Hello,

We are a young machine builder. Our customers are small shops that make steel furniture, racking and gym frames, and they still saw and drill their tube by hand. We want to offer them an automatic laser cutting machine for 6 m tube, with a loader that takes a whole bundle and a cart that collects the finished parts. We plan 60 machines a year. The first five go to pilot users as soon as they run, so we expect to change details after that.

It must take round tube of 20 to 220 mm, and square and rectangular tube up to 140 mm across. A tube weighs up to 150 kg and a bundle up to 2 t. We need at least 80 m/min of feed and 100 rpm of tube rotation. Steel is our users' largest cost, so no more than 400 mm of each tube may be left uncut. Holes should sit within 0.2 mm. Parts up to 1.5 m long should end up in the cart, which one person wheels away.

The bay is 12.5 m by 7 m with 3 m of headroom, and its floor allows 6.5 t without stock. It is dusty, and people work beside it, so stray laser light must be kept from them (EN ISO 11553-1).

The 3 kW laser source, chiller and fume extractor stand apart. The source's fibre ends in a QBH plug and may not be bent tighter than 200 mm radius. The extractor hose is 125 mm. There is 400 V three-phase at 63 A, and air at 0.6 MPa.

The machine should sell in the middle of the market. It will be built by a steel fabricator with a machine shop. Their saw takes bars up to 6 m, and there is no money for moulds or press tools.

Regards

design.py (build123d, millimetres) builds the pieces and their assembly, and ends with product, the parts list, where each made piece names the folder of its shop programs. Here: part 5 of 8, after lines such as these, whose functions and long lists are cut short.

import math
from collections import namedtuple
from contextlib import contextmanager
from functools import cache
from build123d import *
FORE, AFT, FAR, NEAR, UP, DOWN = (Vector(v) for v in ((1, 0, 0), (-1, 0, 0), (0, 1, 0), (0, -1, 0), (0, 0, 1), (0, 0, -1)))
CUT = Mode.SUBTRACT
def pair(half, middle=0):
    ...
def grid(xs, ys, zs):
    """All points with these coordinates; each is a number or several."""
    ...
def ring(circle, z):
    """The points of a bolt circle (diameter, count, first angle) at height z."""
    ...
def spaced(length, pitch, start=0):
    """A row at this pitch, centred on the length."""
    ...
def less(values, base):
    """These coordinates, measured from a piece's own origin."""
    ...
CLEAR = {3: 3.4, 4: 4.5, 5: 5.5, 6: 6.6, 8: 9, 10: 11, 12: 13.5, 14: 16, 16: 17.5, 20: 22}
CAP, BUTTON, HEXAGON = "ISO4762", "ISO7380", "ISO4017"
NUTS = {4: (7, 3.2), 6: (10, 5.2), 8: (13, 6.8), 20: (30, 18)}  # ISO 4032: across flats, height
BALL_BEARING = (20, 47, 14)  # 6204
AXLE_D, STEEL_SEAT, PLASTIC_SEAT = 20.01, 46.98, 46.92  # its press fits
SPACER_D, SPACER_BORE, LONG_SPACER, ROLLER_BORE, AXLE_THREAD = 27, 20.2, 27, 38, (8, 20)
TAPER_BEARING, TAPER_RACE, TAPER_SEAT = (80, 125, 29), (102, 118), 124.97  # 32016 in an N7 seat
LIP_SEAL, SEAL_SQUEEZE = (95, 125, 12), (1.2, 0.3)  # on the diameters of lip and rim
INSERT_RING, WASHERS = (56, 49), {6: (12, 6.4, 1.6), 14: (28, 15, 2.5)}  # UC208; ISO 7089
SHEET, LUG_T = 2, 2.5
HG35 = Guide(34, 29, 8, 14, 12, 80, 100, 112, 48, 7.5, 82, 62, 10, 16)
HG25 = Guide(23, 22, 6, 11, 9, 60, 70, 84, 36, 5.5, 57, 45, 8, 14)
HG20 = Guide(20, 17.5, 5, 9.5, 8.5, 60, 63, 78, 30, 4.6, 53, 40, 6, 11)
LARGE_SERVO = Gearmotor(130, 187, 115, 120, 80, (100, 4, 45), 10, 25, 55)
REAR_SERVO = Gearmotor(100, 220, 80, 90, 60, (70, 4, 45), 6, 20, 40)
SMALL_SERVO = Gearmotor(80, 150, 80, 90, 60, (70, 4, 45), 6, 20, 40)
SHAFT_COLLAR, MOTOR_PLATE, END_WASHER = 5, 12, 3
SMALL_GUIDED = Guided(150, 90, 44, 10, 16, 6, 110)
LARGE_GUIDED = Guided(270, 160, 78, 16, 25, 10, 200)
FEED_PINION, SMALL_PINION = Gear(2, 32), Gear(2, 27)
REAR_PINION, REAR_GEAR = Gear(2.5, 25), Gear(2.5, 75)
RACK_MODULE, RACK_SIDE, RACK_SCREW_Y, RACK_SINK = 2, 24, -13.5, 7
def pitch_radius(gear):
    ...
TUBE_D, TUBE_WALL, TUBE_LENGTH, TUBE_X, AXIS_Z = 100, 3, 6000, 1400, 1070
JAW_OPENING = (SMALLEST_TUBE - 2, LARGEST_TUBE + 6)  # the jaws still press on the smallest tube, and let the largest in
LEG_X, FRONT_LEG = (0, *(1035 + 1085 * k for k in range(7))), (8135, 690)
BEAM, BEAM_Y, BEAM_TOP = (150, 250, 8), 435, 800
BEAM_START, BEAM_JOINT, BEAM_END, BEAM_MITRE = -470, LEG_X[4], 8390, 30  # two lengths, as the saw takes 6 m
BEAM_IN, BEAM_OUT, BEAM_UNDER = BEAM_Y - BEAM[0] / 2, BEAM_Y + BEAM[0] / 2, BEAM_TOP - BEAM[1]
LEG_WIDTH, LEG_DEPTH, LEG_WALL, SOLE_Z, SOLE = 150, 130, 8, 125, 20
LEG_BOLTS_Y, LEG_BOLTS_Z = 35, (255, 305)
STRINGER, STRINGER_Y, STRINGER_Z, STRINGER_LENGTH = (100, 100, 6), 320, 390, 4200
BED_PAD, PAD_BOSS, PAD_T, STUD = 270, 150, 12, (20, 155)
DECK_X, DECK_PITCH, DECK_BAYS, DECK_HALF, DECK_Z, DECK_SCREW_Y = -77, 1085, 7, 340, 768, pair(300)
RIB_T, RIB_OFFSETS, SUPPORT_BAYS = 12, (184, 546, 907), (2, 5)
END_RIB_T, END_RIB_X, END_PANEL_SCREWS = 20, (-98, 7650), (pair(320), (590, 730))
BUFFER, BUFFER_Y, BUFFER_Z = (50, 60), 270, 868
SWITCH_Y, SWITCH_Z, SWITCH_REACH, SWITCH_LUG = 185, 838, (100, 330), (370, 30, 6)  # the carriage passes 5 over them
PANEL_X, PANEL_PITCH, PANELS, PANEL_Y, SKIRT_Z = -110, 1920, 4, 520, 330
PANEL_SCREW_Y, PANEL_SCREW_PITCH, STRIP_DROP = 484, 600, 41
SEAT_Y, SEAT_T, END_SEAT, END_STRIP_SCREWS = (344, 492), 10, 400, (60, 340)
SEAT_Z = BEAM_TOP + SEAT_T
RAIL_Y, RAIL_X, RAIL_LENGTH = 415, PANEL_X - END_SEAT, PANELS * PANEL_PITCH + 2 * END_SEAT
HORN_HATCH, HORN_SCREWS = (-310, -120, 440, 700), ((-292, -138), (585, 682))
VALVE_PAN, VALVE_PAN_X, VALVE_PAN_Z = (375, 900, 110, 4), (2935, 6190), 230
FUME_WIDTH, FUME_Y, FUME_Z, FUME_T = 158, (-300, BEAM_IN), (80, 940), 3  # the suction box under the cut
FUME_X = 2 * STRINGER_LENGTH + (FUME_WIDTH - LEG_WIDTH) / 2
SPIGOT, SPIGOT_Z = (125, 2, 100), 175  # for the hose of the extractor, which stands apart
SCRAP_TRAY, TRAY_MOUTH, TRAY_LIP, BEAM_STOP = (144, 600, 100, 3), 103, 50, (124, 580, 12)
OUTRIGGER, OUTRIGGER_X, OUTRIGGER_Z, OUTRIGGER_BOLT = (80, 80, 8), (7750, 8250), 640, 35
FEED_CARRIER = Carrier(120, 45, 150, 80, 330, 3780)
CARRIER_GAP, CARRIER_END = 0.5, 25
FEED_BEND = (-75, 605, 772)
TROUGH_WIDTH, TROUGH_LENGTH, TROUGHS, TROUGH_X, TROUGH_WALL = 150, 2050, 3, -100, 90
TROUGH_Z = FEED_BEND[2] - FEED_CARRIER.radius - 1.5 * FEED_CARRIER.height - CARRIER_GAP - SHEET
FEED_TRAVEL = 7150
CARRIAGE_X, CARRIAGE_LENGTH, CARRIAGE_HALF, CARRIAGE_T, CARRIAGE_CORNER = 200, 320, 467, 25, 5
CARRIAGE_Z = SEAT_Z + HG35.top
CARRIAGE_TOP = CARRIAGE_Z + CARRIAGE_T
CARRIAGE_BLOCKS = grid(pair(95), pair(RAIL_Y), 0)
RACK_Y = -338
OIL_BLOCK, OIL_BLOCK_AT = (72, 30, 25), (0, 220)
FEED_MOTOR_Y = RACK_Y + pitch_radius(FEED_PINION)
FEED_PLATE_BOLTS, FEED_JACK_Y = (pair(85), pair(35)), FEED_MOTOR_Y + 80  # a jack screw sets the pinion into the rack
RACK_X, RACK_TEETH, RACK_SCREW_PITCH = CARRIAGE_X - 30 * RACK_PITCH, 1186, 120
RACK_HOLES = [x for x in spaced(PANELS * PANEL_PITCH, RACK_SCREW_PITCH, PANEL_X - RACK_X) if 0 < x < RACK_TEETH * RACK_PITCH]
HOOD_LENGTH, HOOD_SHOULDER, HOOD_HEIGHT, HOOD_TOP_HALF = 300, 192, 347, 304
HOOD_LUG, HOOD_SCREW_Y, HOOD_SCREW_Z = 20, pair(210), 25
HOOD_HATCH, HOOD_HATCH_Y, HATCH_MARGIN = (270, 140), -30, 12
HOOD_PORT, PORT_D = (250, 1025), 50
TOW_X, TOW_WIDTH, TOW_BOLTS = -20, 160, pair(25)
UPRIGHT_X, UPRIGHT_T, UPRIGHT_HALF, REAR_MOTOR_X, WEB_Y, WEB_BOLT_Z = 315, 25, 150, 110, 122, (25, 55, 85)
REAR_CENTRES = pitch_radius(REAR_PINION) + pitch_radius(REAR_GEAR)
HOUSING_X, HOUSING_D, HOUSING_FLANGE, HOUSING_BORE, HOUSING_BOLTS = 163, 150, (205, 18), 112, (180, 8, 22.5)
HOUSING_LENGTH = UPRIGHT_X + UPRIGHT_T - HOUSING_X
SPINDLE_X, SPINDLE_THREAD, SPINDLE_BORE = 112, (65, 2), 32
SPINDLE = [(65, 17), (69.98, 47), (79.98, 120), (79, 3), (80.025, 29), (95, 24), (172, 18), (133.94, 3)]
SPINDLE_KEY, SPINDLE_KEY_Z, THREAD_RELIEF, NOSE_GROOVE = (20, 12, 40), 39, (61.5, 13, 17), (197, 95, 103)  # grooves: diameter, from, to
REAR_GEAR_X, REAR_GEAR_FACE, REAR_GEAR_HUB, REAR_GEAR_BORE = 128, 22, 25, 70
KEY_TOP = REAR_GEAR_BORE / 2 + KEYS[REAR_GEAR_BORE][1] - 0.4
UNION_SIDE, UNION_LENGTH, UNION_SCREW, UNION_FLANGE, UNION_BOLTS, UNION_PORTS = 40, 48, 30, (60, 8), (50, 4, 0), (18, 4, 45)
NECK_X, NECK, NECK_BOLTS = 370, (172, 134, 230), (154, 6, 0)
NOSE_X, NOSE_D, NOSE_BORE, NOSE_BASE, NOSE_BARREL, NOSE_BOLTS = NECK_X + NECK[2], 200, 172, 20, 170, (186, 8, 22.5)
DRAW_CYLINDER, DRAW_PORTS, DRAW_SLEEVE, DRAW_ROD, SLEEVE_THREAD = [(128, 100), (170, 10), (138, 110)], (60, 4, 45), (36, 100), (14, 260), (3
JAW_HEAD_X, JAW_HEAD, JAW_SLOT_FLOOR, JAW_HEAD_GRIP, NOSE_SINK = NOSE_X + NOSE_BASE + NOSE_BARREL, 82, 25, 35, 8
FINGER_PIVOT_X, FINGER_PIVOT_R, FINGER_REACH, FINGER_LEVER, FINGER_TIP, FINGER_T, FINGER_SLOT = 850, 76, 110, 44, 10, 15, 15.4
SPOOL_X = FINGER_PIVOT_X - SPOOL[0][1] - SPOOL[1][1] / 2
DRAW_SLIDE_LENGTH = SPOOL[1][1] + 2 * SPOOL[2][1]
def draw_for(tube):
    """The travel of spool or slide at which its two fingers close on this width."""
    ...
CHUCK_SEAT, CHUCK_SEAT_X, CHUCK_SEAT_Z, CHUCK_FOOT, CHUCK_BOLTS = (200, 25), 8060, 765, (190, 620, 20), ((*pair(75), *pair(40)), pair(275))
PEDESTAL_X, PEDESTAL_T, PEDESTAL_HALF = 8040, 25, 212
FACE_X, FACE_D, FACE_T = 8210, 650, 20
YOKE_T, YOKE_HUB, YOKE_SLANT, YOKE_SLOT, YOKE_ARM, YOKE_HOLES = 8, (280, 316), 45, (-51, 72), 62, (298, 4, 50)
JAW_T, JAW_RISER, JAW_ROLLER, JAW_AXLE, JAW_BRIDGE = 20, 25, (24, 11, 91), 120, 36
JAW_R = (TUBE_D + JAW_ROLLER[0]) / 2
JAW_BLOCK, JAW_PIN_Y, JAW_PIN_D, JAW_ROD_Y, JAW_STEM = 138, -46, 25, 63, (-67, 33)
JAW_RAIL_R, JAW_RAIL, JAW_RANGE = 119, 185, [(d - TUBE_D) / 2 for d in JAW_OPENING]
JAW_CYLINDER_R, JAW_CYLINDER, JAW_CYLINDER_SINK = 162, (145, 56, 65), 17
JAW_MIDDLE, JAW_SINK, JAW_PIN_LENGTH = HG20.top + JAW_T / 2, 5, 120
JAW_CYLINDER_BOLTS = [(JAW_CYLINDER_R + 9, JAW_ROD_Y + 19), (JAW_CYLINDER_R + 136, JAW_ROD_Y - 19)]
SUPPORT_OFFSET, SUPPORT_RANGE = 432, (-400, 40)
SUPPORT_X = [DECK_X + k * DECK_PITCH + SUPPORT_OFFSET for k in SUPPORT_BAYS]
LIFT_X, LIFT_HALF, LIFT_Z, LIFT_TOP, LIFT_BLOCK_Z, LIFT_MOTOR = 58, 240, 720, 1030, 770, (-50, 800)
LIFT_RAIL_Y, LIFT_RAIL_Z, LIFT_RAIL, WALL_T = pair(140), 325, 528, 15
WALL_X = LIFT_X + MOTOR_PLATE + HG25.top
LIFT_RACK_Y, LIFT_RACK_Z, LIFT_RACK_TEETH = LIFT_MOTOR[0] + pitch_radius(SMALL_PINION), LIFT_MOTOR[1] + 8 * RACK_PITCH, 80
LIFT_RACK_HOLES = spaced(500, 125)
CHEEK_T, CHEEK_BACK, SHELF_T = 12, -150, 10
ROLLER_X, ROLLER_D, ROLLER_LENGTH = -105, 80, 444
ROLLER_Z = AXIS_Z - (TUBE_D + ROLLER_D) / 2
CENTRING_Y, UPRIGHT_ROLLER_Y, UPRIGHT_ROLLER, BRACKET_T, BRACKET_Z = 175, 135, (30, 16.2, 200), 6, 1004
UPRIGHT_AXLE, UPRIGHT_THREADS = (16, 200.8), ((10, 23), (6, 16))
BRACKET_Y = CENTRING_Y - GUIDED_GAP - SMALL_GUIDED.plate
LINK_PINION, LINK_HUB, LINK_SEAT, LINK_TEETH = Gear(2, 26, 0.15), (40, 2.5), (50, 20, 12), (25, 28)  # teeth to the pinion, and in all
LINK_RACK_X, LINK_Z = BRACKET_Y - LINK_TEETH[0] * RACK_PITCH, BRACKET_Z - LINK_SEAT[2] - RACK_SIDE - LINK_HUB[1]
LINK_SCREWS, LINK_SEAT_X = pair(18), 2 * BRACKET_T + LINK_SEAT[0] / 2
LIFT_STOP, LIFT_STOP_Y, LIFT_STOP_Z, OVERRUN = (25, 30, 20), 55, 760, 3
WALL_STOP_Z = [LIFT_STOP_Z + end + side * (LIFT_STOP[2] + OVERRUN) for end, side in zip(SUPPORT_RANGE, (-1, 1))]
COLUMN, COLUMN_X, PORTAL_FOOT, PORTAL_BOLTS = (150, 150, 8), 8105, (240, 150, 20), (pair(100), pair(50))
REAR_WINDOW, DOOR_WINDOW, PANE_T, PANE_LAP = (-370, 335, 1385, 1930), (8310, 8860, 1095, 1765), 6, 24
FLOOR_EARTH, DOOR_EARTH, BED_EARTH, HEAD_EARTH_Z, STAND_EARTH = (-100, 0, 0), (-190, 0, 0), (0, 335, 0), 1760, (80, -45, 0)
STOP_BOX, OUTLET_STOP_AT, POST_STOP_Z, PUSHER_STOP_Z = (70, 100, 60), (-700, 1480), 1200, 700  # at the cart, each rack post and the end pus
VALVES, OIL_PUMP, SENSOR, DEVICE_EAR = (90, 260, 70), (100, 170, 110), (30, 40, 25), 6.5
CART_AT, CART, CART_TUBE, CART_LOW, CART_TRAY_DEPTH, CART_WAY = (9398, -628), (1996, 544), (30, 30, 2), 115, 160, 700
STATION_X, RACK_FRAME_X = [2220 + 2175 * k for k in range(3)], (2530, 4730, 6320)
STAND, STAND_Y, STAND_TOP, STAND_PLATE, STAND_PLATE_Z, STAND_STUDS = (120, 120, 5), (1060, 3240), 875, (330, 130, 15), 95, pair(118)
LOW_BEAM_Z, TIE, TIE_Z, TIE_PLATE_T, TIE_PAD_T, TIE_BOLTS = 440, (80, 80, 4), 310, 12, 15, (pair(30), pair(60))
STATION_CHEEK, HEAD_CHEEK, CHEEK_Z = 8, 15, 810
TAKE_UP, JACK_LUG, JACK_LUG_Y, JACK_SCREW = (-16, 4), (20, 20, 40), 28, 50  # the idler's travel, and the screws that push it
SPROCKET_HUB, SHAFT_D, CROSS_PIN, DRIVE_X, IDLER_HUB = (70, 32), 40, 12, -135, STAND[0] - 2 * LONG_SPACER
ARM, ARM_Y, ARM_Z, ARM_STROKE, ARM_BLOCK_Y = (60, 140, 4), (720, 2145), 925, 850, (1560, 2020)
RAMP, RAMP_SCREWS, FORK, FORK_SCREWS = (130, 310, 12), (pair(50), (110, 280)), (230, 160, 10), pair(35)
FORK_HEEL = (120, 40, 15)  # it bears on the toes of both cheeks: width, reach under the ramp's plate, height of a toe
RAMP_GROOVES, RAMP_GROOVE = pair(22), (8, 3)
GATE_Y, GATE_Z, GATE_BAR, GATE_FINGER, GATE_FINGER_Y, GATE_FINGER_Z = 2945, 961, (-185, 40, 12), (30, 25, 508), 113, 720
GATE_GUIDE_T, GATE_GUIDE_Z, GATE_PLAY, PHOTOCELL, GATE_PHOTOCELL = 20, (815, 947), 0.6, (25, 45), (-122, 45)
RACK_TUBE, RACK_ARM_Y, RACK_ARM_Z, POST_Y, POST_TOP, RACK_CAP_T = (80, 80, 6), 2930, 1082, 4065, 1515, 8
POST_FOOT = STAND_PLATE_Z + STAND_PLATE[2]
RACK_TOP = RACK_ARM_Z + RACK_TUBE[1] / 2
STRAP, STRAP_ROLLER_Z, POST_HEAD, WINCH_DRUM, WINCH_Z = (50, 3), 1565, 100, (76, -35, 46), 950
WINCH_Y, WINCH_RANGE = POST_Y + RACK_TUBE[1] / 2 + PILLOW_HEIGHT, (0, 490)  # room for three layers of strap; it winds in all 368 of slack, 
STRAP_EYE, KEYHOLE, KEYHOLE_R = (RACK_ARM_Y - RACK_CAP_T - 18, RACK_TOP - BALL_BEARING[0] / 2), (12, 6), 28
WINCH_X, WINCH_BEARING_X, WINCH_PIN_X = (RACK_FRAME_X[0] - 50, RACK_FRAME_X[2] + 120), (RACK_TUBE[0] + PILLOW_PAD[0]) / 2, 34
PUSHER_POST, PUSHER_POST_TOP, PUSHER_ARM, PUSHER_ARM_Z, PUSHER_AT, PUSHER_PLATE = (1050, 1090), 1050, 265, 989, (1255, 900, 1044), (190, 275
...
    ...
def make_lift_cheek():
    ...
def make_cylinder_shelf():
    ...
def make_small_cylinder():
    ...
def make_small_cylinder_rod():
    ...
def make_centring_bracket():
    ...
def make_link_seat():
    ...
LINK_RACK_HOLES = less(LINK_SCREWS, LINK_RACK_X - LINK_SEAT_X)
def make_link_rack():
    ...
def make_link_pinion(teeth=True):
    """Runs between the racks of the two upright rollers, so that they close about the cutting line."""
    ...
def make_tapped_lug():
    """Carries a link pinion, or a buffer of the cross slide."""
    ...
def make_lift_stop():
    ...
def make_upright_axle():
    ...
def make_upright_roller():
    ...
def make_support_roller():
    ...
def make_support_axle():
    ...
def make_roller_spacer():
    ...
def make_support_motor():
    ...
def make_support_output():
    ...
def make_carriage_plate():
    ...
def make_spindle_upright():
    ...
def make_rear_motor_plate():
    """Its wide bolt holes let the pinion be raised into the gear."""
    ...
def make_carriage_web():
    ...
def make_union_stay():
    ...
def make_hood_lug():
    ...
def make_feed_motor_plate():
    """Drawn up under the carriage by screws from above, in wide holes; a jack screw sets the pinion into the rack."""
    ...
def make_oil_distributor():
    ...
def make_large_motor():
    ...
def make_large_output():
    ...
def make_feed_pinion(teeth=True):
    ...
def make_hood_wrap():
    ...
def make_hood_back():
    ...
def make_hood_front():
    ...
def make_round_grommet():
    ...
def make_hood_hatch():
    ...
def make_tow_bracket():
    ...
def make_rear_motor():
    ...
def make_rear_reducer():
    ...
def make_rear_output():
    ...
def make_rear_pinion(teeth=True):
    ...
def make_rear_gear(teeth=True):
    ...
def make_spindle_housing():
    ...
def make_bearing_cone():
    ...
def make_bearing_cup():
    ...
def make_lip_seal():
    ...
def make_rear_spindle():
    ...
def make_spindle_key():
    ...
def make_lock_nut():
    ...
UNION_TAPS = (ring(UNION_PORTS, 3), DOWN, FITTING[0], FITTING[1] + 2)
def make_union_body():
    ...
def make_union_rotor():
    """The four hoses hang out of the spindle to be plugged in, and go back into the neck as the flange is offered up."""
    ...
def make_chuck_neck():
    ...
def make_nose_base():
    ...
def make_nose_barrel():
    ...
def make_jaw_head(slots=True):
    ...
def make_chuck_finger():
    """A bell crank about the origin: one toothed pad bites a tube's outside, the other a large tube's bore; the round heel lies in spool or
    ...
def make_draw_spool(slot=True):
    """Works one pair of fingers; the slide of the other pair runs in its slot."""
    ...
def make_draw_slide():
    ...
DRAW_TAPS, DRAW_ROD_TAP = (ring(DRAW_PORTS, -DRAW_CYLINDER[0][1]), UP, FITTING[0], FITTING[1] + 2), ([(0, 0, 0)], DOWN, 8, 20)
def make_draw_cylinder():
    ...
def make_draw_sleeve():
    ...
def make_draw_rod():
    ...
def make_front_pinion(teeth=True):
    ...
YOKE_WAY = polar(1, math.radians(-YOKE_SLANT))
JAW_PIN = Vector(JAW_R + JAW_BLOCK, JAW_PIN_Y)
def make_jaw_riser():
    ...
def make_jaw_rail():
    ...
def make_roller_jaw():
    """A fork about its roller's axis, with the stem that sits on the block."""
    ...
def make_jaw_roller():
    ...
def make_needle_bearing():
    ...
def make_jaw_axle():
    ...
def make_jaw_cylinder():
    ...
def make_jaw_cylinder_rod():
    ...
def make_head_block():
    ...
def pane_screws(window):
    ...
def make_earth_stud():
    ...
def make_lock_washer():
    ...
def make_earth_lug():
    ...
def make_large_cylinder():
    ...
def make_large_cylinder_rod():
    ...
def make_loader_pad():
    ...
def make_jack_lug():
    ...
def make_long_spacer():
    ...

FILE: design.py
@made(POM, "#dcd414 plastic")
def make_ramp_pad():
    width, length, t = RAMP
    with BuildPart() as pad:
        block(*pair(width / 2), 0, length, 0, t)
        drill(grid(*RAMP_SCREWS, t), DOWN, CLEAR[6], t)
        drill(grid(*RAMP_SCREWS, t), DOWN, WASHERS[6][0] + 1, t / 2)
        for x in RAMP_GROOVES:
            block(*pair(RAMP_GROOVE[0] / 2, x), 0, length, t - RAMP_GROOVE[1], t, CUT)
    return pad.part


@made(S235, ZINC)
def make_cradle_fork():
    (width, height, t), heel, low = FORK, FORK_HEEL[0] / 2, -RAMP[2] / 2 - FORK_HEEL[1]
    with BuildPart() as fork:
        with BuildSketch(Plane.XZ):
            span(*pair(width / 2), -12, height - 12, 10)
            outline((10 - width / 2, -12), (-heel, low), (heel, low), (width / 2 - 10, -12))
            span(*pair(width / 2 - 45), 20, 2 * height, 10, CUT)
        extrude(amount=t)
        drill(grid((0, *FORK_SCREWS), 0, 0), NEAR, CLEAR[6], t)
    return fork.part


@made(S235, "#b8b4aa paint")
def make_gate_bar():
    start, width, t = GATE_BAR
    with BuildPart() as bar:
        block(*pair(width / 2), start, GATE_FINGER_Y - GATE_FINGER[1] / 2, 0, t)
        drill([(0, y, 0) for _, y, _ in guided_taps(LARGE_GUIDED)[0]], UP, 12, t)  # wide, to set the finger against its guides
    return bar.part


@made(S235, "#b8b4aa paint")
def make_gate_finger():
    return plain_plate(*GATE_FINGER)


@made(S235, BLUE)
def make_gate_guide():
    """Two of them take the bundle's push on the finger, so that the cylinder only lifts: it pulls 1680 N against 1300 of friction at most."""
    reach, half = (LARGE_GUIDED.height + GATE_FINGER[0]) / 2 + 2, GATE_FINGER[1] / 2 + GATE_PLAY
    with BuildPart() as guide:
        block(0, reach + 12, *pair(half + 12), 0, GATE_GUIDE_T)
        block(0, reach, -half, half, 0, GATE_GUIDE_T, CUT)
    return guide.part


# ======== Ties, bundle rack and end pusher

TIE_LENGTH = STATION_X[1] - STATION_X[0] - STAND[0] - 2 * (TIE_PAD_T + TIE_PLATE_T)


@made(S235, BLUE)
def make_tie_beam():
    return plain_tube(TIE, TIE_LENGTH, FORE)


def tie_flange(t, hole):
    with BuildPart() as plate:
        with BuildSketch(Plane.YZ):
            RectangleRounded(100, 160, 6)
            disc(30, mode=CUT)
        extrude(amount=t)
        drill(grid(0, *TIE_BOLTS), FORE, hole, t)
    return plate.part


@made(S235, BLUE)
def make_tie_plate():
    return tie_flange(TIE_PLATE_T, CLEAR[10])


@made(S235, BLUE)
def make_tie_pad():
    return tie_flange(TIE_PAD_T, 10)


@made(S235, BLUE)
def make_rack_prop():
    return plain_tube(RACK_TUBE, PROP_LENGTH)


@made(S235, BLUE)
def make_rack_arm():
    return plain_tube(RACK_TUBE, POST_Y - RACK_TUBE[1] / 2 - RACK_ARM_Y, FAR)


@made(S235, BLUE)
def make_rack_gusset():
    with BuildPart() as gusset:
        with BuildSketch(Plane.YZ):
            outline((0, 0), (0, -110), (10, -110), (110, -10), (110, 0))
        extrude(amount=4, both=True)
    return gusset.part


@made(S235, BLUE)
def make_rack_cap():
    return tube_cap(RACK_TUBE, RACK_CAP_T, 10)


def stop_post(length, stop_z):
    """With the threads for a stop station in its +x face."""
    with BuildPart() as post:
        tube(RACK_TUBE, length)
        drill([(RACK_TUBE[0] / 2, 0, stop_z + v) for _, v, _ in device_screws(STOP_BOX, 0)], AFT, 4, RACK_TUBE[2])
    return post.part


@made(S235, BLUE)
def make_rack_post():
    return stop_post(POST_TOP - POST_FOOT, POST_STOP_Z - POST_FOOT)


@made(S235, BLUE)
def make_post_cheek():
    with BuildPart() as cheek:
        slab(8, RACK_TUBE[1], POST_HEAD)
        drill([(-4, 0, STRAP_ROLLER_Z - POST_TOP)], FORE, CLEAR[8], 8)
    return cheek.part


@made(POM, "#3238dc plastic")
def make_strap_roller():
    return plain_ring(RACK_TUBE[1], SPACER_BORE, RACK_TUBE[0] - 17, 0.5)


@made(C45, BLACKENED)
def make_strap_axle():
    return fixed_axle(RACK_TUBE[0] - 16)


@made(S235, ZINC)
def make_winch_drum(slit=True):
    d, start, end = WINCH_DRUM
    with BuildPart() as drum:
        turned([(d, end - start)], SHAFT_D + 0.04, start)
        drill([(-d / 2, 0, WINCH_PIN_X)], FORE, CROSS_PIN, d)
        drill([(0, KEYHOLE_R, start)], UP, KEYHOLE[0], end - start)
        if slit:
            block(*pair(KEYHOLE[1] / 2), KEYHOLE_R, d, start, end, CUT)
    return drum.part


@made(S235, BLUE)
def make_strap_lug():
    root, top = RACK_ARM_Y - RACK_CAP_T - STRAP_EYE[0], RACK_TOP + 2 - STRAP_EYE[1]
    with BuildPart() as lug:
        with BuildSketch(Plane.YZ):
            outline((root, -55), (root, top), (-10, top), (-20, 2), (-20, -15))
            disc(CLEAR[8], mode=CUT)
        extrude(amount=4, both=True)
    return lug.part


@bought("polyester webbing strap 50 x 3, 2 t, with two sewn eyes and a pin in one", "#3238dc fabric", 420, material="fabric")
def make_load_strap():
    """From the axle at the rack arm's end, under the bundle and over the post, once round its drum and into the keyhole: wound in, it tips the tubes to the gates"""
    (width, t), half, eye, drum = STRAP, RACK_TUBE[1] / 2, (STRAP_EYE[0] - POST_Y, STRAP_EYE[1]), WINCH_Y - POST_Y
    tangent = drum - WINCH_DRUM[0] / 2
    with BuildPart() as strap:
        with BuildSketch(Plane.YZ):
            disc(2 * (half + t), (0, STRAP_ROLLER_Z))
            disc(2 * half, (0, STRAP_ROLLER_Z), CUT)
            span(*pair(2 * half), RACK_TOP, STRAP_ROLLER_Z, mode=CUT)
            disc(AXLE_D + 2 * t - 0.2, eye)
            span(eye[0] + 1, -half, RACK_TOP, RACK_TOP + t)
            disc(AXLE_D, eye, CUT)
            span(-half - t, -half, RACK_TOP, STRAP_ROLLER_Z)
            disc(WINCH_DRUM[0] + 2 * t - 0.2, (drum, WINCH_Z))
            outline((tangent - t, WINCH_Z + 2), (tangent, WINCH_Z + 2), (half + t, STRAP_ROLLER_Z), (half, STRAP_ROLLER_Z))
            disc(WINCH_DRUM[0], (drum, WINCH_Z), CUT)
            span(*pair(t - 0.1, drum), WINCH_Z + KEYHOLE_R, WINCH_Z + WINCH_DRUM[0] / 2 + 1)
            disc(KEYHOLE[0] - 0.2, (drum, WINCH_Z + KEYHOLE_R))
        extrude(amount=width / 2, both=True)
    return strap.part


@made(S235, BLUE)
def make_pusher_post():
    return stop_post(PUSHER_POST_TOP - PUSHER_FOOT, PUSHER_STOP_Z - PUSHER_FOOT)


@made(S235, BLUE)
def make_pusher_arm():
    return plain_tube(RACK_TUBE, PUSHER_ARM, FAR)


@made(S235, BLUE)
def make_pusher_table():
    """The seat of a large guided cylinder; the gates have the same."""
    with BuildPart() as table:
        block(-LARGE_GUIDED.length, 0, *pair(LARGE_GUIDED.width / 2), -HEAD_CHEEK, 0)
        drill(guided_bolts(LARGE_GUIDED, 0), DOWN, LARGE_GUIDED.screw, HEAD_CHEEK)
    return table.part


@made(S235, WHITE)
def make_pusher_plate():
    with BuildPart() as plate:
        with BuildSketch(Plane.YZ):
            RectangleRounded(*PUSHER_PLATE[:2], 8)
        extrude(amount=PUSHER_PLATE[2])
        drill([(0, y, 0) for _, y, _ in guided_taps(LARGE_GUIDED)[0]], FORE, CLEAR[10], PUSHER_PLATE[2])
    return plate.part


# ======== Assembly: each put() places copies and is the next step of the order
# Screws on whatever turns or travels are set with medium thread locker.

COPIES, BOXES, BODIES, JOINS, ORDER = {}, {}, {"frame": []}, [], []
JOINTS, DRIVES, COUPLES, LOOPS, STOPS, EARTHS, FITTINGS = [], [], [], [], [], {}, {}
NOW = {"at": Pos(), "body": "frame", "steps": ORDER}


@contextmanager
def frame(at=Pos(), body=None):
    """What follows is placed from here, on this body."""
    before = dict(NOW)
    NOW.update(at=NOW["at"] * at, body=body or NOW["body"])
    yield
    NOW.update(before)


@contextmanager
def group(name, way=UP, travel=300, at=Pos(), body=None, then=None):
    """What follows is built aside, and comes in from this way; then is a further move of its way out."""
    steps = []
    with frame(at, body):
        NOW["steps"] = steps
        yield
    NOW["steps"] += [{"group": name, "steps": steps}, {"put": ["@" + name], **(moves(way * travel, then) if then else {"from": direction(way), "travel": travel})}]


def point(p=(0, 0, 0)):
    return [round(c, 4) for c in (NOW["at"] * Pos(Vector(p))).position]


def direction(way):
    return [round(c, 6) for c in (NOW["at"] * Pos(way)).position - NOW["at"].position]


def touch(a, b):
    return all(p[0] < q[1] + 0.3 and q[0] < p[1] + 0.3 for p, q in zip(BOXES[a], BOXES[b]))


@cache
def box_corners(make):
    box = make().bounding_box()
    return grid(*zip(box.min, box.max))


def names(*makes):
    return [f"{make.piece}-{k + 1}" for make in makes for k in range(len(COPIES.get(make.piece, ())))]


def last(make):
    return names(make)[-1]


def spot(name, *points):
    """These points of a copy, each with the body that carries it."""
    piece, number = name.rsplit("-", 1)
    body = next(body for body, members in BODIES.items() if name in members)
    return [(body, (COPIES[piece][int(number) - 1][1] * Pos(Vector(p))).position) for p in points]


def place(make, at, body, joins):
    """One copy; joins are kind=piece or kind=(pieces), made with those copies that it touches."""
    at = NOW["at"] * (at if isinstance(at, Location) else Pos(Vector(at)))
    COPIES.setdefault(make.piece, []).append((make, at))
    name = last(make)
    BOXES[name] = [(min(v), max(v)) for v in zip(*((at * Pos(p)).position for p in box_corners(make)))]
    BODIES.setdefault(body or NOW["body"], []).append(name)
    for kind, others in joins.items():
        JOINS.extend([name, other, kind] for other in names(*(others if isinstance(others, tuple) else [others])) if other != name and touch(name, other))
    return name


def put(make, places=Pos(), way=UP, travel=100, body=None, how=None, **joins):
    batch = []
    for at in places if isinstance(places, list) else [places]:
        name = place(make, at, body, joins)
        if not batch or any(touch(name, other) for other in batch):
            batch = []
            NOW["steps"].append({"put": batch, **(how or {"from": direction(way), "travel": travel})})
        batch.append(name)


def moves(*steps):
    return {"path": [direction(step) for step in steps]}


def also(make, at=Pos(), body=None, **joins):
    """A further part of the bought unit that was just put."""
    NOW["steps"][-1]["put"].append(place(make, at, body, joins))


def bolt(d, length, points, way, kind=CAP, spare=0, how=None):
    """Screws whose heads bear at these points, and that go in this way."""
    put(screw(kind, d, length), [aim(p, -way) for p in points], -way, length + spare + 2, how=how)


def bolt_on_washers(d, length, points, way, kind=BUTTON, how=None):
    put(washer(d), [aim(p, -way) for p in points], -way, length, how=how)
    bolt(d, length, [Vector(p) - way * WASHERS[d][2] for p in points], way, kind, how=how)


def bolt_into(taps, grip, length, kind=CAP):
    points, way, d, _ = taps
    bolt(d, length, [Vector(p) - way * grip for p in points], way, kind)


def joint(name, kind, axis=UP, at=(0, 0, 0), limits=None, **more):
    """The body of this name moves on the present one."""
    JOINTS.append({"name": name, "type": kind, "on": NOW["body"], "moves": name, "at": point(at), "axis": direction(axis), **({"range": list(limits)} if limits else {}), **more})


def drive(name, fixed, moving, rated, peak, speed, **more):
    DRIVES.append({"joint": name, "by": [last(fixed), last(moving)], "rated": rated, "peak": peak, "speed": speed, **more})


def couple(follows, driver, between, **more):
    COUPLES.append({"follows": follows, "drive": driver, "between": between, **more})


def degrees_per_mm(gear):
    return math.degrees(1 / pitch_radius(gear))


def fit_guide(guide, rail, runner, length, screw_length, blocks, body, way=FORE):
    put(rail)
    bolt(guide.screw, screw_length, grid(spaced(length, guide.pitch), 0, guide.height - guide.sink_depth), DOWN, spare=guide.sink_depth)
    for x in sorted(blocks, reverse=way == AFT):
        put(runner, (x, 0, 0), way, (x if way == AFT else length - x) + guide.block_length / 2 + 2, body)


def fit_rack(make, holes):
    put(make, travel=30)
    bolt(6, 25, grid(holes, RACK_SCREW_Y, RACK_SIDE - RACK_SINK), DOWN, spare=RACK_SINK)


def fit_end_washer(d, reach):
    put(make_large_end_washer if d > 20 else make_small_end_washer, (0, 0, reach + 1), travel=5)
    bolt_into(output_tap(d, reach), 1 + END_WASHER, 25 if d > 20 else 20, BUTTON)


def fit_servo(unit, case, output, wheel, name, turn=0, motor=None):
    """A servo with its reducer on the motor plate, and the pinion on its shaft."""
    put(case, way=DOWN, travel=unit.reach + 30)
    if motor:
        also(motor)
    also(output, Rot(0, 0, turn), name)
    grip = PEDESTAL_T if wheel is make_front_pinion else MOTOR_PLATE
    bolt_into(reducer_taps(unit), grip, 5 * int((grip + 1.5 * unit.screw) / 5), BUTTON)
    joint(name, "hinge", at=(0, 0, -15))
    with frame(Rot(0, 0, turn), name):
        put(wheel, (0, 0, SHAFT_COLLAR), travel=unit.reach)
        fit_end_washer(unit.shaft, unit.reach)


def fit_guided(size, name, out=0, driven=True):
    body, rod = (make_small_cylinder, make_small_cylinder_rod) if size is SMALL_GUIDED else (make_large_cylinder, make_large_cylinder_rod)
    put(body)
    also(rod, Pos(out, 0, 0), name)
    bolt(size.screw, 50 if size is SMALL_GUIDED else 90, guided_bolts(size, size.height), DOWN)
    joint(name, "slide", FORE, (-20, 0, size.height / 2), (-out, size.stroke - out))
    if driven:
        drive(name, body, rod, *((360, 480) if size is SMALL_GUIDED else (1680, 1870)), 200)  # pull and push at 0.6 MPa


def fit_carrier_run(size, make, start, grip):
    with frame(Pos(start, -size.radius - size.height - CARRIER_GAP)):
        put(make, way=FAR, travel=50)
        points, way, d, _ = carrier_taps(size, False)
        bolt_on_washers(d, 16 if grip > 4 else 12, [Vector(p) - way * grip for p in points], way)


def fit_carrier_bend(size, make, body, grip):
    with frame(body=body):
        put(make, how={"in_place": "threaded"})
        bolt_into(carrier_taps(size, True), grip, 12, BUTTON)


def fit_device(make, size, at):
    with frame(at):
        put(make, travel=30)
        bolt(4, 12, device_screws(size, DEVICE_EAR), DOWN, BUTTON, spare=size[2] + 12)


def fit_fittings(name, taps):
    points, way, *_ = taps
    put(make_air_fitting, [aim(p, -way) for p in points], -way)
    FITTINGS.setdefault(name, []).extend(names(make_air_fitting)[-len(points):])


def clinch(points, way, sheets):
    """Nuts that are pressed into the sheet from this side."""
    put(make_clinch_nut, [aim(p, way) for p in points], way, 60, press=sheets)


def fit_earth(name, at, sheet=None, t=SHEET):
    """An earth wire's lug on bare metal: on a stud that is pressed into a sheet, or under a screw."""
    top = [(0, 0, LUG_T + WASHERS[6][2])]
    with frame(at):
        if sheet:
            put(make_earth_stud, (0, 0, -t), DOWN, press=sheet)
        put(make_earth_lug)
        EARTHS[name] = last(make_earth_lug)
        put(make_lock_washer, (0, 0, LUG_T))
        if sheet:
            put(nut(6), top)
        else:
            bolt(6, 16, top, DOWN, BUTTON)


def fit_hatch(make, size, at, wall):
    with frame(at):
        clinch(grid(*hatch_screws(size), -SHEET), DOWN, wall)
        put(make)
        bolt(4, 12, grid(*hatch_screws(size), SHEET), DOWN, BUTTON)


def fit_pane(make, window):
    put(make, (window[0], window[2], 0))
    bolt(4, 12, [(u, v, -SHEET) for u, v in pane_screws(window)], UP, BUTTON)
    put(nut(4), [(u, v, PANE_T) for u, v in pane_screws(window)], travel=20)


def fit_idler(name, wheel, length, axle, spacer, half, cheek, way):
    """A wheel with two bearings on a fixed axle, which is screwed between two cheeks."""
    joint(name, "hinge")
    with group(name, way, 250):
        put(wheel, body=name)
        put(axle, travel=2 * half + 10)
        for end in (Pos(), Rot(180, 0, 0)):
            with frame(end):
                seat = Pos(0, 0, length / 2 - BALL_BEARING[2])
                put(make_bearing_outer_ring, seat, body=name, press=wheel)
                also(make_bearing_inner_ring, seat, press=axle)
                put(spacer, (0, 0, length / 2))
    for end in (UP, DOWN):
        bolt(8, 25, [end * (half + cheek)], -end)


def fit_foot(at, bed=False, second_nut=True):
    d, length = STUD
    sole, t = (SOLE_Z, SOLE) if bed else (STAND_PLATE_Z if second_nut else POST_FOOT - SOLE, STAND_PLATE[2])
    with frame(at):
        with group(f"foot {len(names(make_foot_pad, make_loader_pad)) + 1}", DOWN, 80):
            put(make_foot_pad if bed else make_loader_pad)
            if bed:
                put(make_foot_boss, (0, 0, PAD_T), weld=make_foot_pad)
            put(make_levelling_stud, (0, 0, length + (PAD_T if bed else 1)), weld=make_foot_boss if bed else make_loader_pad)
            put(nut(d), (0, 0, sole - NUTS[d][1]))
        if second_nut:
            put(nut(d), (0, 0, sole + t), travel=55)

def build_bed():
    beams, beam_z, bays = (make_rear_bed_beam, make_front_bed_beam), BEAM_TOP - BEAM[1] / 2, [DECK_X + k * DECK_PITCH for k in range(DECK_BAYS)]
    put(make_rear_bed_beam, grid(BEAM_START, pair(BEAM_Y), beam_z))
    put(make_front_bed_beam, grid(BEAM_JOINT, pair(BEAM_Y), beam_z), FORE, weld=make_rear_bed_beam)
    put(make_bed_rib, [(x + u, 0, BEAM_UNDER) for k, x in enumerate(bays) for u in RIB_OFFSETS[::2 if k in SUPPORT_BAYS else 1]], travel=300, weld=beams)
    put(make_end_rib, grid(END_RIB_X, 0, BEAM_UNDER), travel=300, weld=beams)
    ends = (END_RIB_X[0] + END_RIB_T, FORE), (END_RIB_X[1], AFT)
    put(make_switch_lug, [aim((x, SWITCH_Y - SWITCH_LUG[2] / 2, SWITCH_Z), UP, way) for x, way in ends], weld=make_end_rib)
    put(make_support_wall, grid(less(SUPPORT_X, -WALL_X), 0, LIFT_RAIL_Z), travel=500, weld=beams)
    put(make_lift_stop, grid(less(SUPPORT_X, LIFT_STOP[0] / 2 - WALL_X), LIFT_STOP_Y, WALL_STOP_Z), AFT, weld=make_support_wall)
    put(make_chuck_seat, (CHUCK_SEAT_X, 0, CHUCK_SEAT_Z), weld=beams)
    put(make_portal_spur, [Pos(FRONT_LEG[0], 0, beam_z) * Rot(0, 0, turn) * Pos(0, BEAM_OUT, 0) for turn in (0, 180)], weld=beams)
    legs = [Pos(x, 0, 0) * Rot(0, 0, turn) * Pos(0, y, 0) for x, y in [*((x, BEAM_Y) for x in LEG_X), FRONT_LEG] for turn in (0, 180)]
    put(make_bed_leg, [at * Pos(0, 0, SOLE_Z + SOLE) for at in legs], DOWN, weld=(*beams, make_portal_spur))
    put(make_leg_sole, [at * Pos(0, 0, SOLE_Z) for at in legs], DOWN, weld=make_bed_leg)
    put(make_bed_stringer, grid([k * STRINGER_LENGTH - LEG_WIDTH / 2 for k in (0, 1)], pair(STRINGER_Y), STRINGER_Z), DOWN, 330, weld=(make_bed_leg, make_bed_stringer))
    put(make_bed_tie, grid((*LEG_X, FRONT_LEG[0]), STRINGER[0] / 2 - STRINGER_Y, STRINGER_Z), DOWN, 330, weld=make_bed_stringer)
    with group("fume box", FORE, 300, Pos(FUME_X, 0, 0)):
        put(make_fume_box_floor)
        put(make_fume_box, way=AFT, travel=200, weld=(make_fume_box_floor, make_bed_stringer, make_front_bed_beam))
        put(make_fume_spigot, aim((0, FUME_Y[1], SPIGOT_Z), FAR), FAR, weld=make_fume_box)
    put(make_portal_seat, grid(COLUMN_X, pair(BEAM_Y), BEAM_TOP), weld=beams)
    put(make_far_outrigger, grid(OUTRIGGER_X, BEAM_OUT, OUTRIGGER_Z), FAR, weld=beams)
    put(make_near_outrigger, [Pos(x, -BEAM_OUT, OUTRIGGER_Z) * Rot(0, 0, 180) for x in OUTRIGGER_X], NEAR, weld=beams)
    put(make_valve_pan, grid(VALVE_PAN_X, 0, VALVE_PAN_Z), DOWN, weld=make_bed_stringer)
    sides = Pos(), Pos(2 * RAIL_X + RAIL_LENGTH, 0, 0) * Rot(0, 0, 180)
    panels = [PANEL_X + k * PANEL_PITCH for k in range(PANELS)]
    for side in sides:
        with frame(side):
            put(make_rail_seat, grid(panels, RAIL_Y, BEAM_TOP), weld=beams)
            put(make_end_seat, grid((RAIL_X, RAIL_X + RAIL_LENGTH - END_SEAT), RAIL_Y, BEAM_TOP), weld=beams)
    for at in legs:
        fit_foot(at, bed=True)
    fit_earth("bed", Pos(BED_EARTH) * aim((CHUCK_SEAT_X, 0, CHUCK_SEAT_Z + CHUCK_SEAT[1]), UP, AFT))
    for x in VALVE_PAN_X:
        fit_device(make_valve_terminal, VALVES, Pos(x, 0, VALVE_PAN_Z + VALVE_PAN[3]))
    for k, x in enumerate(SUPPORT_X):
        with frame(Pos(x, 0, 0)):
            build_support(f"support {k + 1}")
    for k, x in enumerate(bays):
        under_lug = {0: FORE, DECK_BAYS - 1: AFT}.get(k)
        way_in = moves(UP * 10, under_lug * (SWITCH_LUG[0] + 15), UP * 500) if under_lug else None
        put(make_support_deck_cover if k in SUPPORT_BAYS else make_deck_cover, (x, 0, DECK_Z), travel=500, how=way_in)
    bolt(6, 12, grid([x + u for x in bays for u in RIB_OFFSETS[::2]], DECK_SCREW_Y, DECK_Z + SHEET), DOWN, BUTTON)
    for y in pair(RAIL_Y):
        with frame(Pos(RAIL_X, y, SEAT_Z)):
            fit_guide(HG35, make_feed_rail, make_feed_block, RAIL_LENGTH, 25, {x + CARRIAGE_X - RAIL_X for x, _, _ in CARRIAGE_BLOCKS}, "feed", way=AFT)
    put(make_end_panel, (END_RIB_X[0] - SHEET, 0, SKIRT_Z), AFT, 500)
    bolt(6, 12, grid(END_RIB_X[0] - SHEET, *END_PANEL_SCREWS), FORE, BUTTON)
    for way in (FAR, NEAR):
        with group(f"{'far' if way == FAR else 'near'} horn", AFT, 500):
            put(make_horn_band, way * (PANEL_Y - SHEET + BEAM_IN) / 2)
            put(make_horn_outer_side, way * (PANEL_Y - SHEET / 2), way, weld=make_horn_band)
            put(make_horn_inner_side, way * (BEAM_IN - SHEET / 2), -way, weld=make_horn_band)
        put(make_horn_hatch, way * (BEAM_IN - 1.5 * SHEET), -way)
        bolt(6, 12, grid(HORN_SCREWS[0], way.Y * (BEAM_IN - 2 * SHEET), HORN_SCREWS[1]), way, BUTTON)
    for side, horn in zip(sides, (RAIL_X, RAIL_X + RAIL_LENGTH - END_SEAT)):
        with frame(side):
            put(make_side_panel, grid(panels, PANEL_Y, SEAT_Z), FAR)
            put(make_edge_strip, grid(panels, PANEL_Y, SEAT_Z + SHEET))
            bolt(6, 12, grid([u for x in panels for u in spaced(PANEL_PITCH, PANEL_SCREW_PITCH, x)], PANEL_SCREW_Y, SEAT_Z + 2 * SHEET), DOWN, BUTTON)
            put(make_horn_strip, (horn, PANEL_Y, SEAT_Z))
            bolt_on_washers(6, 12, grid(less(END_STRIP_SCREWS, -horn), PANEL_SCREW_Y, SEAT_Z + SHEET), DOWN)
    with frame(Pos(RACK_X, RACK_Y, SEAT_Z)):
        fit_rack(make_feed_rack, RACK_HOLES)
    for x, way in ends:
        for reach in SWITCH_REACH:
            fit_device(make_limit_switch, SENSOR, aim((x + way.X * reach, SWITCH_Y - SWITCH_LUG[2], SWITCH_Z), NEAR, UP))
        put(make_buffer, aim((x, BUFFER_Y, BUFFER_Z), way), way)
    with frame(Pos(FUME_X, FUME_Y[0], FUME_Z[0])):
        joint("scrap tray", "slide", NEAR, limits=(0, 1300), loose=True, after={"cart": CART_WAY})
        with group("scrap tray", NEAR, 700, body="scrap tray"):
            put(make_scrap_tray, (0, SCRAP_TRAY[1] / 2, 0))
            put(make_beam_stop, (0, SCRAP_TRAY[1] / 2, SCRAP_TRAY[3]), travel=150, rests=make_scrap_tray)
    with group("chain trough", FAR):
        put(make_chain_trough, grid([TROUGH_X + k * TROUGH_LENGTH for k in range(TROUGHS)], FEED_BEND[1], TROUGH_Z), FORE, weld=make_chain_trough)
        put(make_cable_duct, (TROUGH_X + TROUGHS * TROUGH_LENGTH, FEED_BEND[1], TROUGH_Z), FORE, weld=make_chain_trough)
        put(make_trough_bracket, grid(less(LEG_X[:7], -LEG_WIDTH / 2), BEAM_Y, TROUGH_Z), DOWN, weld=(make_chain_trough, make_cable_duct))
    bolt(8, 16, grid(less(LEG_X[:7], -LEG_WIDTH / 2 - 8), BEAM_Y + LEG_BOLTS_Y, LEG_BOLTS_Z), AFT)


def build_support(name):
    for y in LIFT_RAIL_Y:
        with frame(aim((WALL_X, y, LIFT_RAIL_Z), AFT, UP)):
            fit_guide(HG25, make_support_rail, make_guide_block, LIFT_RAIL, 25, [LIFT_BLOCK_Z - LIFT_RAIL_Z], name)
    with frame(aim((WALL_X, LIFT_RACK_Y, LIFT_RACK_Z), AFT, DOWN)):
        fit_rack(make_support_rack, LIFT_RACK_HOLES)
    joint(name, "slide", UP, (WALL_X, 0, LIFT_BLOCK_Z), SUPPORT_RANGE)
    with frame(body=name):
        with group(name + " lift", AFT, 26):
            put(make_lift_plate, (LIFT_X, 0, LIFT_Z))
            put(make_lift_cheek, grid(0, pair(LIFT_HALF - CHEEK_T / 2), LIFT_Z), AFT, weld=make_lift_plate)
            sides = {side: aim((0, -way.Y * CENTRING_Y, LIFT_TOP + SHELF_T), UP, way) for side, way in (("near", FAR), ("far", NEAR))}
            put(make_cylinder_shelf, list(sides.values()), weld=make_lift_cheek)
            put(make_tapped_lug, (0, 0, LINK_Z), weld=make_lift_plate)
            put(make_lift_stop, (LIFT_X + MOTOR_PLATE + LIFT_STOP[0] / 2, LIFT_STOP_Y, LIFT_STOP_Z), FORE, weld=make_lift_plate)
            with frame(aim((LIFT_X, *LIFT_MOTOR), FORE, FAR)):
                fit_servo(SMALL_SERVO, make_support_motor, make_support_output, make_small_pinion, name + " pinion")
            with frame(aim((ROLLER_X, 0, ROLLER_Z), FAR, UP)):
                fit_idler(name + " roller", make_support_roller, ROLLER_LENGTH, make_support_axle, make_roller_spacer, LIFT_HALF - CHEEK_T, CHEEK_T, FORE)
            for side, at in sides.items():
                with frame(at):
                    fit_guided(SMALL_GUIDED, f"{name} {side} centring", driven=side == "near")
                    with frame(body=f"{name} {side} centring"):
                        foot = BRACKET_Z - LIFT_TOP - SHELF_T
                        with group(f"{name} {side} upright", FORE, 60, Pos(CENTRING_Y - UPRIGHT_ROLLER_Y, 0, foot)):
                            with frame(Pos(UPRIGHT_ROLLER_Y - BRACKET_Y, 0, 0)):
                                put(make_centring_bracket)
                                put(make_link_seat, (LINK_SEAT_X, pitch_radius(LINK_PINION) - RACK_SCREW_Y, -LINK_SEAT[2]), DOWN, weld=make_centring_bracket)
                                with frame(aim((LINK_RACK_X, pitch_radius(LINK_PINION), -LINK_SEAT[2]), DOWN, FORE)):
                                    fit_rack(make_link_rack, LINK_RACK_HOLES)
                            put(make_upright_axle, (0, 0, BRACKET_T))
                            bolt(10, 25, [(0, 0, 0)], UP, BUTTON)
                            put(make_upright_roller, (0, 0, BRACKET_T), travel=220)
                            put(make_small_end_washer, (0, 0, BRACKET_T + UPRIGHT_AXLE[1]))
                            bolt(6, 16, [(0, 0, BRACKET_T + UPRIGHT_AXLE[1] + END_WASHER)], DOWN, BUTTON)
                        bolt_into(guided_taps(SMALL_GUIDED), BRACKET_T, 12, BUTTON)
            with frame(Pos(0, 0, LINK_Z)):
                joint(name + " link", "hinge", at=(0, 0, LONG_SPACER / 2))
                put(make_long_spacer)  # shifted on its screw to set the mesh
                put(make_link_pinion, body=name + " link")
                put(make_large_end_washer, (0, 0, LONG_SPACER))
                bolt(10, 40, [(0, 0, LONG_SPACER + END_WASHER)], DOWN, BUTTON)
        bolt(8, 25, grid(LIFT_X, around(LIFT_RAIL_Y, HG25.across), pair(HG25.along / 2, LIFT_BLOCK_Z)), FORE)
    couple(name + " pinion", name, [last(make_small_pinion), last(make_support_rack)], ratio=-degrees_per_mm(SMALL_PINION))
    near, far = names(make_link_rack)[-2:]
    couple(name + " link", name + " near centring", [last(make_link_pinion), near], ratio=-degrees_per_mm(LINK_PINION))
    couple(name + " far centring", name + " link", [far, last(make_link_pinion)], ratio=-1 / degrees_per_mm(LINK_PINION))
    drive(name, make_support_motor, make_support_output, 1600, 4800, 420, brake=True)


def build_rear_chuck():
    """In the frame of the spindle's axis, whose z is the machine's x."""
    front_bearing, rear_bearing = HOUSING_X + HOUSING_LENGTH - LIP_SEAL[2] - TAPER_BEARING[2], HOUSING_X + LIP_SEAL[2]
    joint("rear chuck", "hinge", at=(0, 0, front_bearing))
    put(make_spindle_housing, (0, 0, HOUSING_X), DOWN, 30)
    bolt(10, 40, ring(HOUSING_BOLTS, UPRIGHT_X - HOUSING_FLANGE[1]), UP, BUTTON)
    front_seat, rear_seat = Pos(0, 0, front_bearing), aim((0, 0, rear_bearing + TAPER_BEARING[2]), DOWN)
    for seat, way in ((front_seat, UP), (rear_seat, DOWN)):
        put(make_bearing_cup, seat, way, 45, press=make_spindle_housing)
    with frame(body="rear chuck"):
        with group("rear spindle", UP, 280):  # a split ring behind the flange pushes the front seal home
            put(make_rear_spindle, (0, 0, SPINDLE_X))
            put(make_chuck_neck, (0, 0, NECK_X))
            bolt(8, 35, ring(NECK_BOLTS, NECK_X - SPINDLE[-2][1]), UP)
            put(make_lip_seal, (0, 0, front_bearing + TAPER_BEARING[2]), DOWN, 240, "feed", press=make_spindle_housing)
            put(make_bearing_cone, front_seat, DOWN, 230, press=make_rear_spindle)
        put(make_bearing_cone, rear_seat, DOWN, 100)
        put(make_lip_seal, (0, 0, HOUSING_X), DOWN, 70, "feed", press=make_spindle_housing)
        put(make_spindle_key, (KEY_TOP, 0, SPINDLE_X + SPINDLE_KEY_Z), how=moves(FORE * 7.7, DOWN * 100))
        put(make_rear_gear, (0, 0, REAR_GEAR_X), DOWN, 70)
        put(make_lock_nut, (0, 0, REAR_GEAR_X), DOWN, 30)
        floor, pairs = NOSE_X + NOSE_BASE + 3, ("rear jaws 1", "rear jaws 2")
        put(make_nose_base, (0, 0, NOSE_X))
        with group("draw cylinder", at=Pos(0, 0, floor)):
            put(make_draw_cylinder)
            also(make_draw_sleeve, Pos(0, 0, SPOOL_X - floor), pairs[0])
            also(make_draw_rod, Pos(0, 0, FINGER_PIVOT_X - DRAW_SLIDE_LENGTH / 2 - floor), pairs[1])
            fit_fittings("draw cylinder", DRAW_TAPS)
        for name, rod in zip(pairs, (make_draw_sleeve, make_draw_rod)):
            joint(name, "slide", at=(0, 0, floor + 60), limits=[draw_for(d) for d in JAW_OPENING])
            drive(name, make_draw_cylinder, rod, 6700, 6700, 80)
        bolt(8, 55, ring(NECK_BOLTS, floor + DRAW_CYLINDER[1][1]), DOWN)
        put(make_draw_spool, (0, 0, SPOOL_X), body=pairs[0])
        with frame(Pos(0, 0, FINGER_PIVOT_X), pairs[1]):
            put(make_draw_slide)
            bolt(8, 55, [(0, 0, DRAW_SLIDE_LENGTH / 2)], DOWN)
        put(make_nose_barrel, (0, 0, NOSE_X + NOSE_BASE), travel=280)
        for p in ring(NOSE_BOLTS, NOSE_X + NOSE_SINK):
            bolt(6, 25, [p], UP, spare=NOSE_SINK)
        put(make_jaw_head, (0, 0, JAW_HEAD_X))
        bolt(6, 50, ring(NOSE_BOLTS, JAW_HEAD_X + JAW_HEAD_GRIP), DOWN)
        for k in range(4):
            with frame(Rot(0, 0, 90 * k) * Pos(FINGER_PIVOT_R, 0, FINGER_PIVOT_X)):
                put(make_chuck_finger, way=FORE, body=f"finger {k + 1}")
                put(dowel(10, 60), aim((0, -30, 0), FAR), FAR, 110, press=make_jaw_head)
                joint(f"finger {k + 1}", "hinge", FAR)
                LOOPS.append({"between": [pairs[k % 2], f"finger {k + 1}"], "type": "slot", "at": point((-FINGER_LEVER, 0, 0)), "axis": direction(FAR), "along": direction(FORE)})
        with group("union", DOWN, 40, Pos(0, 0, SPINDLE_X)):
            put(make_union_rotor)
            also(make_union_body, body="feed")
            fit_fittings("union", UNION_TAPS)
        bolt(4, 16, ring(UNION_BOLTS, SPINDLE_X - UNION_FLANGE[1]), UP, spare=UNION_LENGTH)


def build_carriage():
    clear = {**{f"support {k}": SUPPORT_RANGE[0] for k in (1, 2)}, **{f"arm {k}": ARM_STROKE for k in (1, 2, 3)}}
    joint("feed", "slide", FORE, (CARRIAGE_X, 0, CARRIAGE_Z), (0, FEED_TRAVEL), after=clear)
    axis, ends, jack_z = aim((0, 0, AXIS_Z), FORE, UP), pair(HOOD_LENGTH / 2, CARRIAGE_X), CARRIAGE_TOP + JACK_LUG[2] / 2
    with frame(body="feed"):
        with group("carriage"):
            put(make_carriage_plate, (CARRIAGE_X, 0, CARRIAGE_Z))
            put(make_spindle_upright, axis * Pos(0, 0, UPRIGHT_X), weld=make_carriage_plate)
            put(make_carriage_web, grid(REAR_MOTOR_X + MOTOR_PLATE, pair(WEB_Y), CARRIAGE_TOP), travel=320, weld=(make_carriage_plate, make_spindle_upright))
            put(make_hood_lug, grid(pair(HOOD_LENGTH / 2 - SHEET - HOOD_LUG / 2, CARRIAGE_X), HOOD_SCREW_Y, CARRIAGE_TOP), weld=make_carriage_plate)
            put(make_jack_lug, (CARRIAGE_X, FEED_JACK_Y, jack_z), weld=make_carriage_plate)
            with frame(axis):
                build_rear_chuck()
            with group("rear drive", AFT):
                with frame(axis * Pos(-REAR_CENTRES, 0, REAR_MOTOR_X)):
                    put(make_rear_motor_plate)
                put(make_union_stay, (SPINDLE_X - UNION_SCREW, UNION_SIDE / 2, AXIS_Z), AFT, weld=make_rear_motor_plate)
                with frame(axis * Pos(-REAR_CENTRES, 0, REAR_MOTOR_X) * Rot(0, 0, 90)):
                    fit_servo(REAR_SERVO, make_rear_reducer, make_rear_output, make_rear_pinion, "rear pinion", -90, make_rear_motor)
            bolt_on_washers(6, 25, grid(REAR_MOTOR_X, pair(WEB_Y), less(WEB_BOLT_Z, -CARRIAGE_TOP)), FORE, CAP)
            bolt(6, 12, [(SPINDLE_X - UNION_SCREW, UNION_SIDE / 2 + 6, AXIS_Z)], NEAR, BUTTON)
            couple("rear pinion", "rear chuck", [last(make_rear_pinion), last(make_rear_gear)], ratio=-REAR_GEAR.teeth / REAR_PINION.teeth)
            drive("rear chuck", make_rear_reducer, make_rear_output, 105, 320, 750)
            with frame(aim((CARRIAGE_X, FEED_MOTOR_Y, CARRIAGE_Z), DOWN, FORE)):
                put(make_feed_motor_plate)
                put(make_large_end_washer, grid(*FEED_PLATE_BOLTS, -CARRIAGE_T - END_WASHER), DOWN)
                bolt(10, 40, grid(*FEED_PLATE_BOLTS, -CARRIAGE_T - END_WASHER), UP, BUTTON)
                with frame(Rot(0, 0, 90)):
                    fit_servo(LARGE_SERVO, make_large_motor, make_large_output, make_feed_pinion, "feed pinion")
            put(nut(8), aim((CARRIAGE_X, FEED_JACK_Y + JACK_LUG[1] / 2, jack_z), FAR, UP), how=moves(FAR * 45, UP * 400))
            bolt(8, JACK_SCREW, [(CARRIAGE_X, FEED_MOTOR_Y + LARGE_SERVO.body / 2 + JACK_SCREW, jack_z)], NEAR, HEXAGON, how=moves(FAR * 45, UP * 400))
            couple("feed pinion", "feed", [last(make_feed_pinion), last(make_feed_rack)], ratio=degrees_per_mm(FEED_PINION))
            drive("feed", make_large_motor, make_large_output, 1700, 5100, 1670)
            fit_device(make_oil_distributor, OIL_BLOCK, Pos(CARRIAGE_X + OIL_BLOCK_AT[0], OIL_BLOCK_AT[1], CARRIAGE_TOP))
            put(make_tow_bracket, (CARRIAGE_X + TOW_X, CARRIAGE_HALF, CARRIAGE_Z), FAR)
            bolt(6, 16, grid(less(TOW_BOLTS, -CARRIAGE_X - TOW_X), CARRIAGE_HALF + 4, CARRIAGE_Z + CARRIAGE_T / 2), NEAR, BUTTON)
        bolt(10, 40, [(CARRIAGE_X + x + u, y + v, CARRIAGE_TOP) for x, y, _ in CARRIAGE_BLOCKS for u, v, _ in block_taps(HG35)[0]], DOWN, BUTTON)
        with group("hood", travel=400):
            put(make_hood_wrap, (CARRIAGE_X, 0, CARRIAGE_TOP))
            put(make_hood_back, (ends[0], 0, CARRIAGE_TOP), AFT, weld=make_hood_wrap)
            put(make_hood_front, (ends[1] - SHEET, 0, CARRIAGE_TOP), FORE, weld=make_hood_wrap)
            put(make_round_grommet, aim((HOOD_PORT[0], CARRIAGE_HALF, HOOD_PORT[1]), NEAR), FAR)
            fit_hatch(make_hood_hatch, HOOD_HATCH, Pos(CARRIAGE_X, HOOD_HATCH_Y, CARRIAGE_TOP + HOOD_HEIGHT), make_hood_wrap)
        for x, way in zip(ends, (FORE, AFT)):
            bolt(6, 12, grid(x, HOOD_SCREW_Y, CARRIAGE_TOP + HOOD_SCREW_Z), way, BUTTON)
    with frame(aim(FEED_BEND, NEAR, FORE)):
        fit_carrier_run(FEED_CARRIER, make_feed_chain_run, 0, SHEET)
        fit_carrier_bend(FEED_CARRIER, make_feed_chain_bend, "feed", 4)


def build_jaw(name, lift, yoke):
    """On the face plate; the jaws of the second pair stand on risers, so that the rollers cross."""
    joint(name, "slide", FORE, (JAW_R + JAW_BLOCK, 0, lift), JAW_RANGE)
    LOOPS.append({"between": [yoke, name], "type": "slot", "at": point(JAW_PIN + DOWN * (FACE_T + YOKE_T * (1.5 if lift else 0.5))), "axis": direction(UP), "along": direction(YOKE_WAY)})
    if lift:
        put(make_jaw_riser)
    with frame(Pos(0, 0, lift)):
        with frame(Pos(JAW_RAIL_R, 0, 0)):
            fit_guide(HG20, make_jaw_rail, make_head_block, JAW_RAIL, 20, [JAW_R + JAW_BLOCK - JAW_RAIL_R], name)
        with group(name, body=name):
            put(make_roller_jaw, (JAW_R, 0, HG20.top))
            with frame(aim((JAW_R, 0, JAW_MIDDLE), FAR, UP)):
                joint(name + " roller", "hinge")
                with group(name + " roller", FORE, 100, body=name + " roller"):
                    put(make_jaw_roller)
                    for end in (UP, DOWN):
                        put(make_needle_bearing, aim(end * JAW_ROLLER[2] / 2, -end), end, 30)
                        JOINS.append([last(make_needle_bearing), last(make_jaw_roller), "press"])
                put(make_jaw_axle, (0, 0, -JAW_AXLE / 2), DOWN, JAW_AXLE + 10)
            pin = dowel(JAW_PIN_D, JAW_PIN_LENGTH)
            put(pin, JAW_PIN + DOWN * (lift + FACE_T + YOKE_T * (2 if lift else 1)), travel=130)
            JOINS.extend([last(make), last(make_roller_jaw), "press"] for make in (make_jaw_axle, pin))
            put(make_set_screw, aim(JAW_PIN + NEAR * (JAW_PIN_D / 2 + 8) + UP * JAW_MIDDLE, NEAR), NEAR, 20)
            put(make_jaw_cylinder_rod, aim((JAW_R + JAW_BRIDGE, JAW_ROD_Y, JAW_MIDDLE), FORE), FORE, 150)
            also(make_jaw_cylinder, Pos(JAW_CYLINDER_R, JAW_ROD_Y, 0), "front chuck")
        bolt(6, 60, [(x, y, JAW_CYLINDER[2] - JAW_CYLINDER_SINK) for x, y in JAW_CYLINDER_BOLTS], DOWN, spare=JAW_CYLINDER_SINK)
        with frame(Pos(JAW_R + JAW_BLOCK, 0, 0), name):
            bolt_into(block_taps(HG20), JAW_T - JAW_SINK, 25)
